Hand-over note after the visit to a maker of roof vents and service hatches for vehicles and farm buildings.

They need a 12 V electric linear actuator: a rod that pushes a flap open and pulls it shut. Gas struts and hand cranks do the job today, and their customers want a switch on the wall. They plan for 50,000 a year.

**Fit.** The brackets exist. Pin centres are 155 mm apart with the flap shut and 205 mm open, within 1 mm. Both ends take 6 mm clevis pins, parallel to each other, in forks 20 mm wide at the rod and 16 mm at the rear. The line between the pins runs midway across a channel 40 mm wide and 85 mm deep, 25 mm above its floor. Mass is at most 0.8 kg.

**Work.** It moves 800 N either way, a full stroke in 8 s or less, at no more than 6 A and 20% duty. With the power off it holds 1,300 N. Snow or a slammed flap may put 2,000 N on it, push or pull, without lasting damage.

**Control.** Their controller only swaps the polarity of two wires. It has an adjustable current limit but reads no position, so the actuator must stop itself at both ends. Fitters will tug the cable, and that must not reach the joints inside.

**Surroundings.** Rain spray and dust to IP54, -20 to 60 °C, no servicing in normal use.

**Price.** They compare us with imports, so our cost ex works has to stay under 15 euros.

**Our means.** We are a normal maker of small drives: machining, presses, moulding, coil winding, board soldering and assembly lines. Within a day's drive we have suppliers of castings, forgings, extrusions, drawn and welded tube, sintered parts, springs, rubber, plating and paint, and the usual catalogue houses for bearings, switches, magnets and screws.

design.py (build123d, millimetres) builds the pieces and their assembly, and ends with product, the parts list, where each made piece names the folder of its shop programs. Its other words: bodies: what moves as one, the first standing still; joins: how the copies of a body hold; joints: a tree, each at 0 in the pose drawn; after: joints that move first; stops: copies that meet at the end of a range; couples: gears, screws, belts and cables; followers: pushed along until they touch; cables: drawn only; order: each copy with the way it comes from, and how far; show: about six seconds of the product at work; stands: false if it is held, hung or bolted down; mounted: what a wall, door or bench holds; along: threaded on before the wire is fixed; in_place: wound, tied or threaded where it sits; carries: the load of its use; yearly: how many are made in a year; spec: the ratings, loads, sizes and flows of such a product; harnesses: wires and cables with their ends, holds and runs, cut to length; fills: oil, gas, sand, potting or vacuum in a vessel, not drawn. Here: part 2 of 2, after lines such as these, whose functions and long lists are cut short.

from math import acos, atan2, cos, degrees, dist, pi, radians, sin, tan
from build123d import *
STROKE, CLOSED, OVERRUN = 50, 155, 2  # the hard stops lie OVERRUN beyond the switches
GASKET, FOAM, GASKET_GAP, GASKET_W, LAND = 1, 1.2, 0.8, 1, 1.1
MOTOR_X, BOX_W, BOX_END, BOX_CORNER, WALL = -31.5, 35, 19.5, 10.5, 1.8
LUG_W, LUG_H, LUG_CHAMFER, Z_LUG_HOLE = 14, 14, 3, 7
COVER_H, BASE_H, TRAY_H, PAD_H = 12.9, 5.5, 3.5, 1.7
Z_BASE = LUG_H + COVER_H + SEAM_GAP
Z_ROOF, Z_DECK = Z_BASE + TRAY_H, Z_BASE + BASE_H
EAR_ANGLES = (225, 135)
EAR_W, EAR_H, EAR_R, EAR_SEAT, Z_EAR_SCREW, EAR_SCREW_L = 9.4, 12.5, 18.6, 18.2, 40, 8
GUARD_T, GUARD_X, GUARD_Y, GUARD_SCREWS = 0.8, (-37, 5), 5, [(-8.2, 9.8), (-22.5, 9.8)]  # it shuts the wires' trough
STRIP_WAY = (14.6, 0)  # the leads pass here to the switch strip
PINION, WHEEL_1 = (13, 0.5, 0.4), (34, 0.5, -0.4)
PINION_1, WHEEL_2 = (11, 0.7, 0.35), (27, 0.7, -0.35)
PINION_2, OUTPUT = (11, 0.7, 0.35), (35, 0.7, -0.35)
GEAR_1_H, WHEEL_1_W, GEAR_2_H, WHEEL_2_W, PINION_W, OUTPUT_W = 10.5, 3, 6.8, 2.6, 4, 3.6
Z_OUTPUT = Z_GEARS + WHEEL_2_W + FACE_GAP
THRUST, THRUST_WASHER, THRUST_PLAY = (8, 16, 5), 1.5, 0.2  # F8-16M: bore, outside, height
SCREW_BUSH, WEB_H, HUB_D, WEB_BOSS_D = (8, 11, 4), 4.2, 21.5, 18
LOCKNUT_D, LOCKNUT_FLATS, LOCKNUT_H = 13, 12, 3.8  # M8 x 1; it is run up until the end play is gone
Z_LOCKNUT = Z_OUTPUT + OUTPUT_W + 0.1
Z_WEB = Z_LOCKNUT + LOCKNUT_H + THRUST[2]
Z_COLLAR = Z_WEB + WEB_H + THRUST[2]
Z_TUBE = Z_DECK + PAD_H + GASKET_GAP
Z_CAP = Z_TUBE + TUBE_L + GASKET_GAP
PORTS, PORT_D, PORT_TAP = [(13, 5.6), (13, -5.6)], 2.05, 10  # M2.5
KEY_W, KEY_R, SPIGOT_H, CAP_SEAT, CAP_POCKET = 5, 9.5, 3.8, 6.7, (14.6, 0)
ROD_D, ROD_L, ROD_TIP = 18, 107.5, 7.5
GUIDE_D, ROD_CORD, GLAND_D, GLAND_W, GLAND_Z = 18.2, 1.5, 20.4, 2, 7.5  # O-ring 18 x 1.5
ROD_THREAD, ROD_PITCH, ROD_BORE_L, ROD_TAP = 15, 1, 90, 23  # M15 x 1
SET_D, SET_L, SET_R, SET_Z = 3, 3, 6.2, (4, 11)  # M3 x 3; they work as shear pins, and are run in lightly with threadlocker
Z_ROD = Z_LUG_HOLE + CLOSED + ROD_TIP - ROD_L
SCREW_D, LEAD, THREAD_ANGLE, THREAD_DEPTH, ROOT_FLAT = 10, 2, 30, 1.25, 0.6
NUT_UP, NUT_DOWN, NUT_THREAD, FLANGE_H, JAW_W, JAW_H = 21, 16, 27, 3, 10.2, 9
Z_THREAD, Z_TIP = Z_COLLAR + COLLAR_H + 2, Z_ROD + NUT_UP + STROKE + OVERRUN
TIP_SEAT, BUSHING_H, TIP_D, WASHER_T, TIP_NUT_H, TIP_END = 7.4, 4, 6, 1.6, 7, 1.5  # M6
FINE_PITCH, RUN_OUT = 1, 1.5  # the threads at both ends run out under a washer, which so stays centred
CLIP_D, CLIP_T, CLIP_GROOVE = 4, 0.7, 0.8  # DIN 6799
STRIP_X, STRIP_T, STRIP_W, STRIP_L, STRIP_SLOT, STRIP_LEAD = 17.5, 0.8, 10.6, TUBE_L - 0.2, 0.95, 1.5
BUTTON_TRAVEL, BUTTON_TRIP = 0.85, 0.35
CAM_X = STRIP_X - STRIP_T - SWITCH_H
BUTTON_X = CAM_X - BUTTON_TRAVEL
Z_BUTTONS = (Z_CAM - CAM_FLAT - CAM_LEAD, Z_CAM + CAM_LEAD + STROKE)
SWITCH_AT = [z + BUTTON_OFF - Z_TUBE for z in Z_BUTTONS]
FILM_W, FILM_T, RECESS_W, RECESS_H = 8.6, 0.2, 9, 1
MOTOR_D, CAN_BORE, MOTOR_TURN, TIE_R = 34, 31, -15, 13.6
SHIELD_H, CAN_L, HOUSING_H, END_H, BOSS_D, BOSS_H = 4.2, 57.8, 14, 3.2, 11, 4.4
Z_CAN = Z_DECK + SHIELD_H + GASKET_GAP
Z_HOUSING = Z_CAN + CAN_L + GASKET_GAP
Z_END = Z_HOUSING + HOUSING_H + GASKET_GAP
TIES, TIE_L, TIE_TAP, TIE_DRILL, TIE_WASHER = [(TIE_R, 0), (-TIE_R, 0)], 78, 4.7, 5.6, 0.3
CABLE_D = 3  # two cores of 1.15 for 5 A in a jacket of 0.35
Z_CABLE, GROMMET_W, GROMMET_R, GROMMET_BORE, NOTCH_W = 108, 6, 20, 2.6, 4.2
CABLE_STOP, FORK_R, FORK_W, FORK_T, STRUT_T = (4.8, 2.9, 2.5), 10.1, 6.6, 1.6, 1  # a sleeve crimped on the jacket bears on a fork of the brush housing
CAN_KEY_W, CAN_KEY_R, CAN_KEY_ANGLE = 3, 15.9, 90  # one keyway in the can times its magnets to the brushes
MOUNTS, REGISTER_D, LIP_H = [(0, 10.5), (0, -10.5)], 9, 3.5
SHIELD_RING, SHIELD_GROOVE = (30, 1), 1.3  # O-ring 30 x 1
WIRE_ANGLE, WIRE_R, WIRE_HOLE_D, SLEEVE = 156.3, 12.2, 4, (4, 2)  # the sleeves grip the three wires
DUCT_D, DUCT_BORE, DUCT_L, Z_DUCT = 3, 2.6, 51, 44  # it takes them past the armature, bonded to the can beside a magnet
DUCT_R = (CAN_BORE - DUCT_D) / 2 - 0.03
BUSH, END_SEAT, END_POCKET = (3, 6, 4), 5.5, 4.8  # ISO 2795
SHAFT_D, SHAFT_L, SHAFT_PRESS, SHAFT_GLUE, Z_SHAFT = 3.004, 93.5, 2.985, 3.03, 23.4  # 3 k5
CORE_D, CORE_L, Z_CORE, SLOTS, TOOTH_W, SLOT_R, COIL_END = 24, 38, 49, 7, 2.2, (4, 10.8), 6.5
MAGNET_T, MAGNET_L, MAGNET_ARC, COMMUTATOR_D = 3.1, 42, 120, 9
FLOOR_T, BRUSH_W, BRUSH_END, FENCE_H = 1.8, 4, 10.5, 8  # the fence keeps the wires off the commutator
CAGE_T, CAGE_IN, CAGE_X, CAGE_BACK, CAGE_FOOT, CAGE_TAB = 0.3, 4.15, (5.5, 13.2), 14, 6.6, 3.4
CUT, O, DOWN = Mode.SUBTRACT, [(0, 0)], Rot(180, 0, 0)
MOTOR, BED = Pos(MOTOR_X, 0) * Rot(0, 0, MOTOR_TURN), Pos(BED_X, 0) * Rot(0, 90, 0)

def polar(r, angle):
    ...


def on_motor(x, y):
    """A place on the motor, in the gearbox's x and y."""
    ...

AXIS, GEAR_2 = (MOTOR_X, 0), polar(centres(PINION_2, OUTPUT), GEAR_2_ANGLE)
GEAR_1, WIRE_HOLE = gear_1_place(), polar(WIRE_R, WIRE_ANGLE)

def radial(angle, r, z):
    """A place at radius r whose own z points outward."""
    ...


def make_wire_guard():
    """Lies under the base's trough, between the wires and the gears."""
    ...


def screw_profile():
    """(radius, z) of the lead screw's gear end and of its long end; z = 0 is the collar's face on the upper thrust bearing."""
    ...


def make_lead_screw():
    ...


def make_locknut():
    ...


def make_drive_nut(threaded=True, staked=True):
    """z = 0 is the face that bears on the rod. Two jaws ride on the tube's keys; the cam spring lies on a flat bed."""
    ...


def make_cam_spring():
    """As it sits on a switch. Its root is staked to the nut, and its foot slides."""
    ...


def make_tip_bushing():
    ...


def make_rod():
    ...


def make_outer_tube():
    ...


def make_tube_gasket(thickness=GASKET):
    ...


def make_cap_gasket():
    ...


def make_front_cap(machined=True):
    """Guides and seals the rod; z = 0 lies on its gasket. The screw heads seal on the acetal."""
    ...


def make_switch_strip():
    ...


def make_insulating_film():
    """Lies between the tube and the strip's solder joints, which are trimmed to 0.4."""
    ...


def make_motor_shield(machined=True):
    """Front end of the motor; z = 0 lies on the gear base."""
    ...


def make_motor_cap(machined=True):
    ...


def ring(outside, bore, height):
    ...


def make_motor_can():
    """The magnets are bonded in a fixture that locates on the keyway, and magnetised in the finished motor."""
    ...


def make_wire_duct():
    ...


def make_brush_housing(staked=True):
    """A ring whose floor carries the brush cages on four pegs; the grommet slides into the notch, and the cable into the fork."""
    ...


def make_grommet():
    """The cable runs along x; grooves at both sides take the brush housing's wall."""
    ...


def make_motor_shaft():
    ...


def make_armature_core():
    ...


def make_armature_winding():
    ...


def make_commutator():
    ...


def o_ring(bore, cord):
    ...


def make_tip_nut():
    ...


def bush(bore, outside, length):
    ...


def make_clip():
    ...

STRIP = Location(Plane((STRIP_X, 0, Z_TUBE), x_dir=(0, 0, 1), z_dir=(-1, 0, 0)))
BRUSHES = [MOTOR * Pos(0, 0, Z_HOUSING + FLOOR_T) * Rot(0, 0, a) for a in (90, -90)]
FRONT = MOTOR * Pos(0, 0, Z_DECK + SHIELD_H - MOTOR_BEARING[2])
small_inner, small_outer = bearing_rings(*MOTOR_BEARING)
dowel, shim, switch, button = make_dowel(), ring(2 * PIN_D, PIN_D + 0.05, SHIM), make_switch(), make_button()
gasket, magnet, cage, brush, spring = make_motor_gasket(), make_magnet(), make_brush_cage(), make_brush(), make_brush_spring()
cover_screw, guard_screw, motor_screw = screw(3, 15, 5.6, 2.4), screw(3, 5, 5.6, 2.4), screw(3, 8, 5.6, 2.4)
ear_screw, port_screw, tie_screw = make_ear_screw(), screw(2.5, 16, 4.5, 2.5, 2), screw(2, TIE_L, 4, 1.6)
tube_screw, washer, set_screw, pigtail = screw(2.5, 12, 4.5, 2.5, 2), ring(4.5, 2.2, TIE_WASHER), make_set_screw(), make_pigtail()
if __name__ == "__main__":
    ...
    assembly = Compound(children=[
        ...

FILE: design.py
        Pos(0, 0, Z_WEB + (WEB_H - SCREW_BUSH[2]) / 2) * bush(*SCREW_BUSH),  # Web bush-1
        Pos(0, 0, Z_BASE - GUARD_T) * make_wire_guard(),  # Wire guard-1
        *[Pos(*p, Z_BASE - GUARD_T) * DOWN * guard_screw for p in GUARD_SCREWS],  # Guard screw
        Pos(0, 0, Z_COLLAR) * make_lead_screw(),  # Lead screw-1
        Pos(0, 0, Z_LOCKNUT) * make_locknut(),  # Locknut-1
        Pos(0, 0, Z_OUTPUT - CLIP_T) * make_clip(),  # Retaining ring-1
        Pos(0, 0, Z_TIP) * make_tip_bushing(),  # Tip bushing-1
        Pos(0, 0, Z_TIP + BUSHING_H) * ring(12, 6.4, WASHER_T),  # Tip washer-1
        Pos(0, 0, Z_TIP + BUSHING_H + WASHER_T) * make_tip_nut(),  # Tip nut-1
        Pos(0, 0, Z_ROD) * make_drive_nut(),  # Drive nut-1
        Pos(0, 0, Z_ROD) * make_rod(),  # Rod-1
        Pos(0, 0, Z_ROD) * BED * make_cam_spring(),  # Cam spring-1
        *[radial(180, SET_R + SET_L, Z_ROD + z) * set_screw for z in SET_Z],  # Set screw
        Pos(0, 0, Z_TUBE - (GASKET + GASKET_GAP) / 2) * make_tube_gasket(),  # Tube gasket-1
        Pos(0, 0, Z_TUBE) * make_outer_tube(),  # Outer tube-1
        *[Pos(*p, Z_ROOF) * DOWN * tube_screw for p in PORTS],  # Tube screw
        *[radial(a, EAR_SEAT, Z_EAR_SCREW) * ear_screw for a in EAR_ANGLES],  # Ear screw
        Pos(0, 0, Z_CAP - (FOAM + GASKET_GAP) / 2) * make_cap_gasket(),  # Cap gasket-1
        Pos(0, 0, Z_CAP) * make_front_cap(),  # Front cap-1
        Pos(0, 0, Z_CAP + GLAND_Z) * o_ring(ROD_D, ROD_CORD),  # Rod seal-1
        *[Pos(*p, Z_CAP + CAP_SEAT) * port_screw for p in PORTS],  # Cap screw
        STRIP * make_switch_strip(),  # Switch strip-1
        STRIP * Pos(0, 0, -RECESS_H) * make_insulating_film(),  # Insulating film-1
        *[STRIP * Pos(x, 0, STRIP_T) * switch for x in SWITCH_AT],  # Limit switch
        *[STRIP * Pos(z - Z_TUBE, 0, STRIP_X - BUTTON_X - press) * button for z, press in zip(Z_BUTTONS, (BUTTON_TRIP, 0))],  # Switch button
        MOTOR * Pos(0, 0, Z_DECK) * make_motor_shield(),  # Motor shield-1
        MOTOR * Pos(0, 0, Z_DECK + GASKET_GAP / 2) * o_ring(*SHIELD_RING),  # Shield seal-1
        MOTOR * Pos(*WIRE_HOLE, Z_ROOF + 0.5) * ring(*SLEEVE, 6),  # Wire sleeve-1
        Pos(*STRIP_WAY, Z_ROOF) * ring(*SLEEVE, 3.5),  # Strip sleeve-1
        *[MOTOR * Pos(*p, Z_ROOF) * DOWN * motor_screw for p in MOUNTS],  # Motor screw
        *[MOTOR * Pos(0, 0, z - (GASKET + GASKET_GAP) / 2) * gasket for z in (Z_CAN, Z_HOUSING, Z_END)],  # Motor gasket
        MOTOR * Pos(0, 0, Z_CAN) * Rot(0, 0, CAN_KEY_ANGLE) * make_motor_can(),  # Motor can-1
        MOTOR * Pos(*polar(DUCT_R, WIRE_ANGLE), Z_DUCT) * make_wire_duct(),  # Wire duct-1
        *[MOTOR * Pos(0, 0, Z_CORE + (CORE_L - MAGNET_L) / 2) * Rot(0, 0, a - MAGNET_ARC / 2) * magnet for a in (90, -90)],  # Magnet
        MOTOR * Pos(0, 0, Z_SHAFT) * make_motor_shaft(),  # Motor shaft-1
        MOTOR * Pos(0, 0, Z_CORE) * make_armature_core(),  # Armature core-1
        MOTOR * Pos(0, 0, Z_CORE) * make_armature_winding(),  # Armature winding-1
        MOTOR * Pos(0, 0, Z_CORE + CORE_L + COIL_END) * make_commutator(),  # Commutator-1
        FRONT * small_inner,  # Motor bearing inner ring-1
        FRONT * small_outer,  # Motor bearing outer ring-1
        MOTOR * Pos(0, 0, Z_END + END_SEAT - BUSH[2]) * bush(*BUSH),  # Motor bush-1
        MOTOR * Pos(0, 0, Z_HOUSING) * make_brush_housing(),  # Brush housing-1
        *[place * cage for place in BRUSHES],  # Brush cage
        *[place * brush for place in BRUSHES],  # Brush
        *[place * pigtail for place in BRUSHES],  # Brush pigtail
        *[place * radial(0, BRUSH_END, BRUSH_W / 2) * spring for place in BRUSHES],  # Brush spring
        Pos(*AXIS, Z_CABLE) * Rot(0, 0, 180) * make_grommet(),  # Grommet-1
        Pos(*AXIS) * radial(180, FORK_R - CABLE_STOP[2], Z_CABLE) * ring(*CABLE_STOP),  # Cable stop-1
        MOTOR * Pos(0, 0, Z_END) * make_motor_cap(),  # Motor cap-1
        *[MOTOR * Pos(*p, Z_END + END_H) * washer for p in TIES],  # Sealing washer
        *[MOTOR * Pos(*p, Z_END + END_H + TIE_WASHER) * tie_screw for p in TIES],  # Tie screw
    ])


def made(name, material, finish, **more):
    return {name: {"folder": name.lower().replace(" ", "_"), "material": material, "finish": finish, **more}}


def thread(male, d, pitch, z0, z1):
    return {"male": male, "d": d, "pitch": pitch, "from": [0, 0, z0], "to": [0, 0, z1]}


def copies(name, *numbers):
    return [f"{name}-{k}" for k in numbers or (1,)]


def put(names, way, travel, **more):
    return {"put": names, "from": way, "travel": travel, **more}


def hinge(name, place, **more):
    return {"name": name, "type": "hinge", "on": "frame", "moves": name, "at": [*place, Z_BASE], "axis": [0, 0, 1], **more}


def in_motor(r, angle, z):
    return [*on_motor(*polar(r, angle)), z]


UP, UNDER, GREY = [0, 0, 1], [0, 0, -1], "#8e9496 paint"
RATIO = WHEEL_1[0] / PINION[0] * WHEEL_2[0] / PINION_1[0] * OUTPUT[0] / PINION_2[0]
PER_MM = 360 * RATIO / LEAD  # degrees of the motor for a millimetre of stroke
NUT_THREADS = [thread(True, ROD_THREAD, ROD_PITCH, 0, NUT_UP)]
Z_CAGE, Z_TRAY = Z_HOUSING + FLOOR_T + CAGE_IN + CAGE_T, Z_BASE + TRAY_H / 2
X_STOP = MOTOR_X - FORK_R + CABLE_STOP[2] / 2
BRUSH = "copper-graphite brush 4 x 4 x 6 with pigtail, 12 V 5 A"
SWITCH = "microswitch 12.8 x 5.8 x 6.5, changeover, 5 A"
THRUST_BEARING = "thrust ball bearing F8-16M, 8 x 16 x 5"
SCREW_THREADS = [thread(True, THRUST[0], FINE_PITCH, Z_OUTPUT + OUTPUT_W - Z_COLLAR, Z_LOCKNUT + LOCKNUT_H + RUN_OUT - Z_COLLAR),
                 thread(True, TIP_D, FINE_PITCH, Z_TIP + BUSHING_H + RUN_OUT - Z_COLLAR, screw_profile()[1][-1][1])]

product = {
    "name": "12 V linear actuator, 50 mm stroke",
    "yearly": 50000,
    "pieces": {
        **made("Gear base", "zinc", GREY),
        **made("Gear cover", "zinc", GREY),
        **made("Cover gasket", "rubber NBR", "black rubber"),
        **made("Pinion", "brass C360", "brass"),
        **made("First gear", "sintered steel", "steel"),
        **made("Second gear", "sintered steel", "steel"),
        **made("Output gear", "sintered steel", "steel"),
        **made("Wire guard", "PET", "white plastic"),
        **made("Lead screw", "steel C45", "steel", threads=SCREW_THREADS),  # its trapezoidal thread is cut, not rolled
        **made("Locknut", "cold-heading steel C10C", "steel", threads=[thread(False, THRUST[0], FINE_PITCH, 0, LOCKNUT_H)]),
        **made("Tip bushing", "PA6", "#d8c070 plastic"),
        **made("Drive nut", "acetal (POM)", "white plastic", threads=NUT_THREADS, set=True),
        **made("Cam spring", "stainless spring steel 301", "steel", flexible=True),
        **made("Rod", "aluminium 6061-T6", "#a8acae anodised aluminium", threads=[thread(False, ROD_THREAD, ROD_PITCH, 0, ROD_TAP)]),
        **made("Tube gasket", "rubber NBR", "black rubber"),
        **made("Outer tube", "aluminium 6063-T6", "#9a9ea0 anodised aluminium"),
        **made("Cap gasket", "foam", "black rubber"),
        **made("Front cap", "acetal (POM)", "#38393b plastic"),
        **made("Switch strip", "FR4", "green"),
        **made("Insulating film", "polyester film", "white plastic"),
        **made("Motor shield", "zinc", GREY),
        **made("Motor gasket", "rubber NBR", "#b01e28 rubber"),
        **made("Motor can", "mild steel S235", GREY),
        **made("Wire duct", "filament-wound GRP", "#b8b070 plastic"),
        **made("Motor shaft", "stainless steel 420", "steel"),
        **made("Armature core", "electrical steel M400-50A", "steel"),
        **made("Armature winding", "copper winding", "copper"),
        **made("Brush housing", "PA6-GF30", "#8e9496 plastic", set=True),
        **made("Brush cage", "brass C260", "brass"),
        **made("Brush spring", "spring steel", "steel"),
        **made("Grommet", "rubber NBR", "#8e9496 rubber"),
        **made("Motor cap", "zinc", GREY),
        "Cover screw": {"bought": "thread-forming screw M3x15, pan head", "material": "steel", "finish": "zinc steel",
                        "threads": [thread(True, 3, -0.5, 0, -15)]},
        "Guard screw": {"bought": "thread-forming screw M3x5, pan head", "material": "steel", "finish": "zinc steel",
                        "threads": [thread(True, 3, -0.5, 0, -5)]},
        "Tube screw": {"bought": "ISO4762 M2.5x12"},
        "Cap screw": {"bought": "ISO4762 M2.5x16", "material": "stainless steel 304"},
        "Set screw": {"bought": "ISO4026 M3x3"},
        "Ear screw": {"bought": "raised countersunk screw ISO 7047 M2.5x8", "material": "steel", "finish": "zinc steel",
                      "threads": [thread(True, 2.5, 0.45, -1.5, -EAR_SCREW_L)]},
        "Motor screw": {"bought": "ISO7045 M3x8"},
        "Tie screw": {"bought": "motor tie bolt M2x78, pan head", "material": "steel", "finish": "zinc steel",
                      "threads": [thread(True, 2, 0.4, 10 - TIE_L, -TIE_L)]},
        "Sealing washer": {"bought": "soft aluminium sealing washer 2.2 x 4.5 x 0.3", "material": "aluminium 1050-H14", "finish": "aluminium"},
        "Gear pin": {"bought": "hardened dowel ISO 8734 3x18", "material": "bearing steel 100Cr6", "finish": "steel"},
        "Shim": {"bought": "shim ring DIN 988 3 x 6 x 0.2", "material": "spring steel", "finish": "steel"},
        "Retaining ring": {"bought": "DIN6799 4"},
        "Tip washer": {"bought": "ISO7089 M6"},
        "Tip nut": {"bought": "ISO7040 M6"},
        "Thrust bearing shaft ring": {"bought": THRUST_BEARING, "material": "bearing steel 100Cr6", "finish": "steel"},
        "Thrust bearing housing ring": {"bought": THRUST_BEARING, "material": "bearing steel 100Cr6", "finish": "steel"},
        "Web bush": {"bought": "oil-filled bush 8 x 11 x 4", "material": "sintered bronze", "finish": "bronze"},
        "Motor bearing inner ring": {"bought": "BEARING 683"},
        "Motor bearing outer ring": {"bought": "BEARING 683"},
        "Motor bush": {"bought": "oil-filled bush 3 x 6 x 4, ISO 2795", "material": "sintered bronze", "finish": "bronze"},
        "Rod seal": {"bought": "ORING 18x1.5"},
        "Shield seal": {"bought": "ORING 30x1"},
        "Limit switch": {"bought": SWITCH, "material": "PBT-GF30", "finish": "black plastic", "grams": 0.6},
        "Switch button": {"bought": SWITCH, "material": "acetal (POM)", "finish": "red plastic"},
        # A grade of high coercivity: it keeps its flux through a cold start straight from a battery
        "Magnet": {"bought": "ferrite Y30H-2 arc magnet 31 x 24.8 x 42, 120 degrees", "material": "ferrite magnet", "finish": "dark grey", "grams": 19},
        "Commutator": {"bought": "hook commutator 9 x 3 x 11, 7 bars", "material": "copper", "finish": "copper", "grams": 3},
        "Brush": {"bought": BRUSH, "material": "graphite", "finish": "dark grey"},
        "Brush pigtail": {"bought": BRUSH, "material": "copper", "finish": "copper"},
        "Strip sleeve": {"bought": "silicone sleeve 2 x 4 x 3.5", "material": "silicone", "finish": "black rubber"},
        "Wire sleeve": {"bought": "silicone sleeve 2 x 4 x 6", "material": "silicone", "finish": "black rubber"},
        "Cable stop": {"bought": "crimp sleeve for 3 mm cable, 4.8 x 2.5", "material": "brass C260", "finish": "brass"},
    },
    "bodies": {
        "frame": ["Gear base-1"],
        "motor": ["Motor shaft-1", "Armature core-1", "Armature winding-1", "Commutator-1", "Pinion-1", "Motor bearing inner ring-1"],
        "first gear": ["First gear-1"],
        "second gear": ["Second gear-1"],
        "screw": ["Lead screw-1", "Output gear-1", "Locknut-1", "Tip bushing-1", "Tip washer-1", "Tip nut-1", "Retaining ring-1",
                  *copies("Thrust bearing shaft ring", 1, 2)],
        "rod": ["Rod-1", "Drive nut-1", "Cam spring-1", *copies("Set screw", 1, 2)],
        "button in": ["Switch button-1"],
        "button out": ["Switch button-2"],
    },
    "joins": [
        *[[c, "Gear base-1", "press"] for c in copies("Gear pin", 1, 2)],
        *[[c, "Motor shaft-1", "press"] for c in ["Pinion-1", "Commutator-1", "Motor bearing inner ring-1"]],
        ["Armature core-1", "Motor shaft-1", "glue"],
        *[[c, "Motor can-1", "glue"] for c in ["Magnet-1", "Magnet-2", "Wire duct-1"]],
        ["Drive nut-1", "Cam spring-1", "stake"],
        *[["Brush housing-1", c, "stake"] for c in copies("Brush cage", 1, 2)],
        *[[c, "Switch strip-1", "solder"] for c in copies("Limit switch", 1, 2)],
        *[[f"Brush pigtail-{k}", f"Brush cage-{k}", "solder"] for k in (1, 2)],
        ["Wire sleeve-1", "Motor shield-1", "press"],
        ["Strip sleeve-1", "Gear base-1", "press"],
        ["Armature winding-1", "Armature core-1", "glue"],  # wound in the slots and varnished
        ["Locknut-1", "Lead screw-1", "glue"],  # threadlocker, which the machine screws have too; it seals the ear screws
        ["Armature winding-1", "Commutator-1", "weld"],
        ["Motor bearing outer ring-1", "Motor shield-1", "glue"],
        # Pressing leaves a stock bush no running play, so both bores are sized last, with a mandrel, to the drawn size
        ["Motor bush-1", "Motor cap-1", "press"],
        ["Web bush-1", "Gear base-1", "press"],
    ],
    "joints": [
        hinge("motor", AXIS, range=[-OVERRUN * PER_MM, (STROKE + OVERRUN) * PER_MM]),
        hinge("first gear", GEAR_1),
        hinge("second gear", GEAR_2),
        hinge("screw", (0, 0)),
        {"name": "stroke", "type": "slide", "on": "frame", "moves": "rod", "at": [0, 0, Z_ROD], "axis": UP, "range": [-OVERRUN, STROKE + OVERRUN]},
        *[{"name": name, "type": "slide", "on": "frame", "moves": name, "at": [CAM_X, 0, z], "axis": [1, 0, 0], "range": span}
          for name, z, span in zip(("button in", "button out"), Z_BUTTONS, ([-BUTTON_TRIP, BUTTON_TRAVEL - BUTTON_TRIP], [0, BUTTON_TRAVEL]))],
    ],
    "stops": [
        {"joint": "stroke", "at": -OVERRUN, "between": ["Drive nut-1", "Lead screw-1"]},
        {"joint": "stroke", "at": STROKE + OVERRUN, "between": ["Drive nut-1", "Tip bushing-1"]},
    ],
    "couples": [
        {"follows": "first gear", "drive": "motor", "ratio": -PINION[0] / WHEEL_1[0], "between": ["First gear-1", "Pinion-1"]},
        {"follows": "second gear", "drive": "first gear", "ratio": -PINION_1[0] / WHEEL_2[0], "between": ["Second gear-1", "First gear-1"]},
        {"follows": "screw", "drive": "second gear", "ratio": -PINION_2[0] / OUTPUT[0], "between": ["Output gear-1", "Second gear-1"]},
        {"follows": "stroke", "drive": "screw", "ratio": -LEAD / 360, "between": ["Drive nut-1", "Lead screw-1"]},
    ],
    "followers": [
        {"joint": "button in", "between": ["Switch button-1", "Cam spring-1"], "toward": -1},
        {"joint": "button out", "between": ["Switch button-2", "Cam spring-1"], "toward": -1},
    ],
    # Greased for life: gears, pins and the lower thrust bearing; screw, upper thrust bearing, keys and cam
    "fills": [{"in": "Gear cover-1", "of": "lithium grease", "litres": 0.003}, {"in": "Outer tube-1", "of": "lithium grease", "litres": 0.002}],
    # The three leads are threaded through brush housing, duct and sleeve while these are loose, and slide in them as the motor is stacked.
    # They hang out of the finished motor for its test run; their far ends are soldered to the switch strip just before the tube goes over it.
    "harnesses": [{
        "name": "Supply", "after": "Wire duct-1",
        "ends": {
            "supply": {"by": "open", "at": [-62.2, 0, 82], "out": UP},
            "jacket": {"by": "strip", "at": [X_STOP + 2, 0, Z_CABLE], "along": [1, 0, 0]},
            "brush 1": {"on": "Brush cage-1", "by": "solder", "at": in_motor(11, 90, Z_CAGE + 0.6), "out": [*polar(1, MOTOR_TURN + 180), 0], "after": "Grommet-1"},
            "brake": {"on": "Brush cage-1", "by": "solder", "at": in_motor(12.8, 90, Z_CAGE + 0.6), "out": [*polar(1, MOTOR_TURN + 185), 0], "after": "Grommet-1"},
            "brush 2": {"on": "Brush cage-2", "by": "solder", "at": in_motor(11, -90, Z_CAGE + 0.6), "out": [*polar(1, MOTOR_TURN + 170), 0], "after": "Grommet-1"},
            "switches": {"board": "Switch strip-1", "ref": "J1", "out": [-1, 0, -1.5], "after": "@switches"},
        },
        "holds": {
            "grommet": {"by": "Grommet-1", "at": [X_STOP - 8, 0, Z_CABLE], "along": [1, 0, 0], "after": "Grommet-1"},
            "stop": {"by": "Cable stop-1", "at": [X_STOP, 0, Z_CABLE], "along": [1, 0, 0], "after": "Cable stop-1"},
            "split": {"at": [MOTOR_X - 3.2, 4.4, Z_CABLE], "along": [0, 1, 0]},
            "fork": {"at": in_motor(DUCT_R - 0.2, WIRE_ANGLE, Z_HOUSING + 2.5), "along": UNDER},
            "shield": {"by": "Wire sleeve-1", "at": in_motor(WIRE_R, WIRE_ANGLE, Z_ROOF + 3.5), "along": UNDER, "after": "@stator"},
            "base": {"by": "Strip sleeve-1", "at": [*STRIP_WAY, Z_ROOF + 1.75], "along": UP, "after": "@motor"},
        },
        "runs": [
            ["supply", 35, [-61.5, 0, 97], [-57, 0, 106], "grommet", 8, "stop", 2, "jacket", 6.5, "split", 12, "brush 1"],
            ["split", 16, in_motor(10, 135, Z_CABLE - 1), "fork"],
            ["brake", 17, in_motor(13, 135, Z_CAGE + 0.5), "fork"],
            ["brush 2", 23, in_motor(8.8, 225, Z_CAGE), in_motor(8.6, 190, Z_CAGE), "fork"],
            ["fork", 64.8, in_motor(DUCT_R, WIRE_ANGLE, Z_DUCT + DUCT_L), in_motor(DUCT_R, WIRE_ANGLE, Z_DUCT), "shield"],
            {"via": ["shield", 0, in_motor(WIRE_R, WIRE_ANGLE, Z_BASE + 1.3), [-37.5, 12, Z_TRAY - 0.4], [-29, 14.3, Z_TRAY], [-9, 14.2, Z_TRAY], [0, 13.9, Z_TRAY],
                     [6.3, 10.2, Z_TRAY], [11.5, 7.8, Z_BASE - 0.5], [14.3, 3.8, Z_BASE - 0.9], [STRIP_WAY[0], 1, Z_BASE + 0.1], [*STRIP_WAY, Z_ROOF - 0.9], "base"], "dressed": True},
            ["base", 10.5, "switches"],
        ],
        "cables": [{"kind": "2xAWG22 grey cable", "d": CABLE_D, "from": "supply", "to": "jacket",
                    "cores": [["FEED", "1", "1", "red", 5], ["RETURN", "2", "2", "black", 5]]}],
        # The wires that start at the jacket are the cable's own cores, with no splice
        "wires": [["FEED", "jacket.1", "brush 1.1", "AWG22 PTFE red", 5], ["MOTOR", "brush 2.1", "switches.2", "AWG22 PTFE blue", 5],
                  ["RETURN", "jacket.2", "switches.3", "AWG22 PTFE black", 5],
                  ["FEED", "brake.1", "switches.1", "AWG26 PTFE red", 0.5]],  # carries only the braking pulses, 4 A for 0.1 s
    }],
    "order": [
        {"put": ["Gear base-1"]},
        put(copies("Gear pin", 1, 2), UNDER, 25),
        put(["Strip sleeve-1"], UNDER, 15),
        put(["Web bush-1"], UP, 20),
        put(["Thrust bearing housing ring-1", "Thrust bearing shaft ring-1"], UP, 20),
        put(["Lead screw-1"], UP, 35),
        put(["Thrust bearing housing ring-2", "Thrust bearing shaft ring-2"], UNDER, 25),
        put(["Locknut-1"], UNDER, 20),
        {"group": "nut", "steps": [{"put": ["Cam spring-1"]}, put(["Drive nut-1"], [-1, 0, 0], 8)]},  # the leaf lies in the staking nest
        put(["@nut"], UP, 110, lead=LEAD, at=[0, 0, Z_ROD]),
        put(["Tip bushing-1"], UP, 20),
        put(["Tip washer-1"], UP, 15),
        put(["Tip nut-1"], UP, 15),
        put(["Rod-1"], UP, 95),
        put(copies("Set screw", 1, 2), [-1, 0, 0], 6),
        put(["Tube gasket-1"], UP, 140),
        {"group": "motor", "steps": [
            {"put": ["Motor shield-1"]},
            put(["Wire sleeve-1"], UNDER, 10),
            {"group": "armature", "steps": [
                {"put": ["Motor shaft-1"]},
                put(["Armature core-1"], UP, 75),
                put(["Commutator-1"], UP, 30),
                {"put": ["Armature winding-1"], "in_place": "wound"},
                put(["Motor bearing inner ring-1", "Motor bearing outer ring-1"], UNDER, 20)]},
            put(["@armature"], UP, 30),
            put(["Pinion-1"], UNDER, 20),  # the shaft's far end stands on the anvil, so the bearing takes none of the force
            put(["Motor gasket-1"], UP, 90),
            {"group": "stator", "steps": [{"put": ["Motor can-1"]}, put(copies("Magnet", 1, 2), UP, 55), put(["Wire duct-1"], UP, 60)]},
            put(["@stator"], UP, 90),
            put(["Motor gasket-2"], UP, 30),
            {"group": "brush gear", "steps": [
                {"put": ["Brush housing-1"]},
                put(copies("Brush cage", 1, 2), UP, 20),
                *[{"put": names, "path": [[*polar(-way, MOTOR_TURN + a), 0], [0, 0, 20]]} for k, a in ((1, 90), (2, -90))
                  for names, way in (([f"Brush spring-{k}"], CAGE_BACK - 2), ([f"Brush-{k}", f"Brush pigtail-{k}"], BRUSH_END - 3.5))]]},
            put(["@brush gear"], UP, 30),  # a loading sleeve holds the brushes apart until the commutator pushes it out
            put(["Cable stop-1"], UP, 15),
            put(["Grommet-1"], UP, 15),
            put(["Motor gasket-3"], UP, 15),
            {"group": "motor end", "steps": [{"put": ["Motor cap-1"]}, put(["Motor bush-1"], UNDER, 12)]},
            put(["@motor end"], UP, 15),
            put(copies("Sealing washer", 1, 2), UP, 10),
            put(copies("Tie screw", 1, 2), UP, 90),
            put(["Shield seal-1"], UNDER, 15)]},
        put(["@motor"], UP, 30),
        put(copies("Motor screw", 1, 2), UNDER, 30),
        {"group": "switches", "steps": [
            {"put": ["Switch strip-1"]},
            *[put([f"Limit switch-{k}", f"Switch button-{k}"], [-1, 0, 0], 10) for k in (1, 2)]]},
        put(["@switches"], [1, 0, 0], 20),
        put(["Outer tube-1"], UP, 140),
        put(["Insulating film-1"], UP, 110),
        put(copies("Tube screw", 1, 2), UNDER, 30),
        *[put([f"Ear screw-{k}"], [*polar(1, a), 0], 15) for k, a in enumerate(EAR_ANGLES, 1)],
        {"group": "cap", "steps": [{"put": ["Front cap-1"]}, put(["Rod seal-1"], UP, 10), put(["Cap gasket-1"], UNDER, 10)]},
        put(["@cap"], UP, 35),
        put(copies("Cap screw", 1, 2), UP, 40),
        put(["Wire guard-1"], UNDER, 20),
        put(copies("Guard screw", 1, 2), UNDER, 20),
        put(copies("Shim", 1, 3), UNDER, 20),
        put(["Output gear-1"], UNDER, 15),
        put(["Retaining ring-1"], [-1, 0, 0], 8),
        put(["First gear-1"], UNDER, 20),
        put(["Second gear-1"], UNDER, 20),
        put(copies("Shim", 2, 4), UNDER, 10),
        put(["Cover gasket-1"], UNDER, 20),
        put(["Gear cover-1"], UNDER, 20),
        put(copies("Cover screw", 1, 2, 3), UNDER, 35),
    ],
    "show": [{"move": {"motor": STROKE * PER_MM}, "seconds": 3.5, "steady": True}, {"move": {"motor": 0}, "seconds": 3.5, "steady": True}],
    "stands": False,
    "mounted": ["Gear cover-1"],  # it swings on a clevis pin in the lug, and a second pin holds the rod
    "carries": [{"on": ["Rod-1"], "newtons": 900}],
    "spec": {
        # Duty 25%. Like others of its kind it has no cut-out of its own against a jam: its controller must limit the current to 5 A.
        "volts": 12, "watts": 60, "ip": 54, "size": [68.5, 35, 169.5], "grams": 700,
        "work": [{"drive": "motor", "by": "motor", "out": "stroke", "travel": STROKE, "newtons": 900, "rated": 80}],
        "loads": [{"on": "Rod-1", "newtons": 2300, "way": way, "at": [0, 0, Z_LUG_HOLE + CLOSED]} for way in (UNDER, UP)],
        "mates": [["Rod-1", "clevis pin 6"], ["Gear cover-1", "clevis pin 6"]],
    },
}
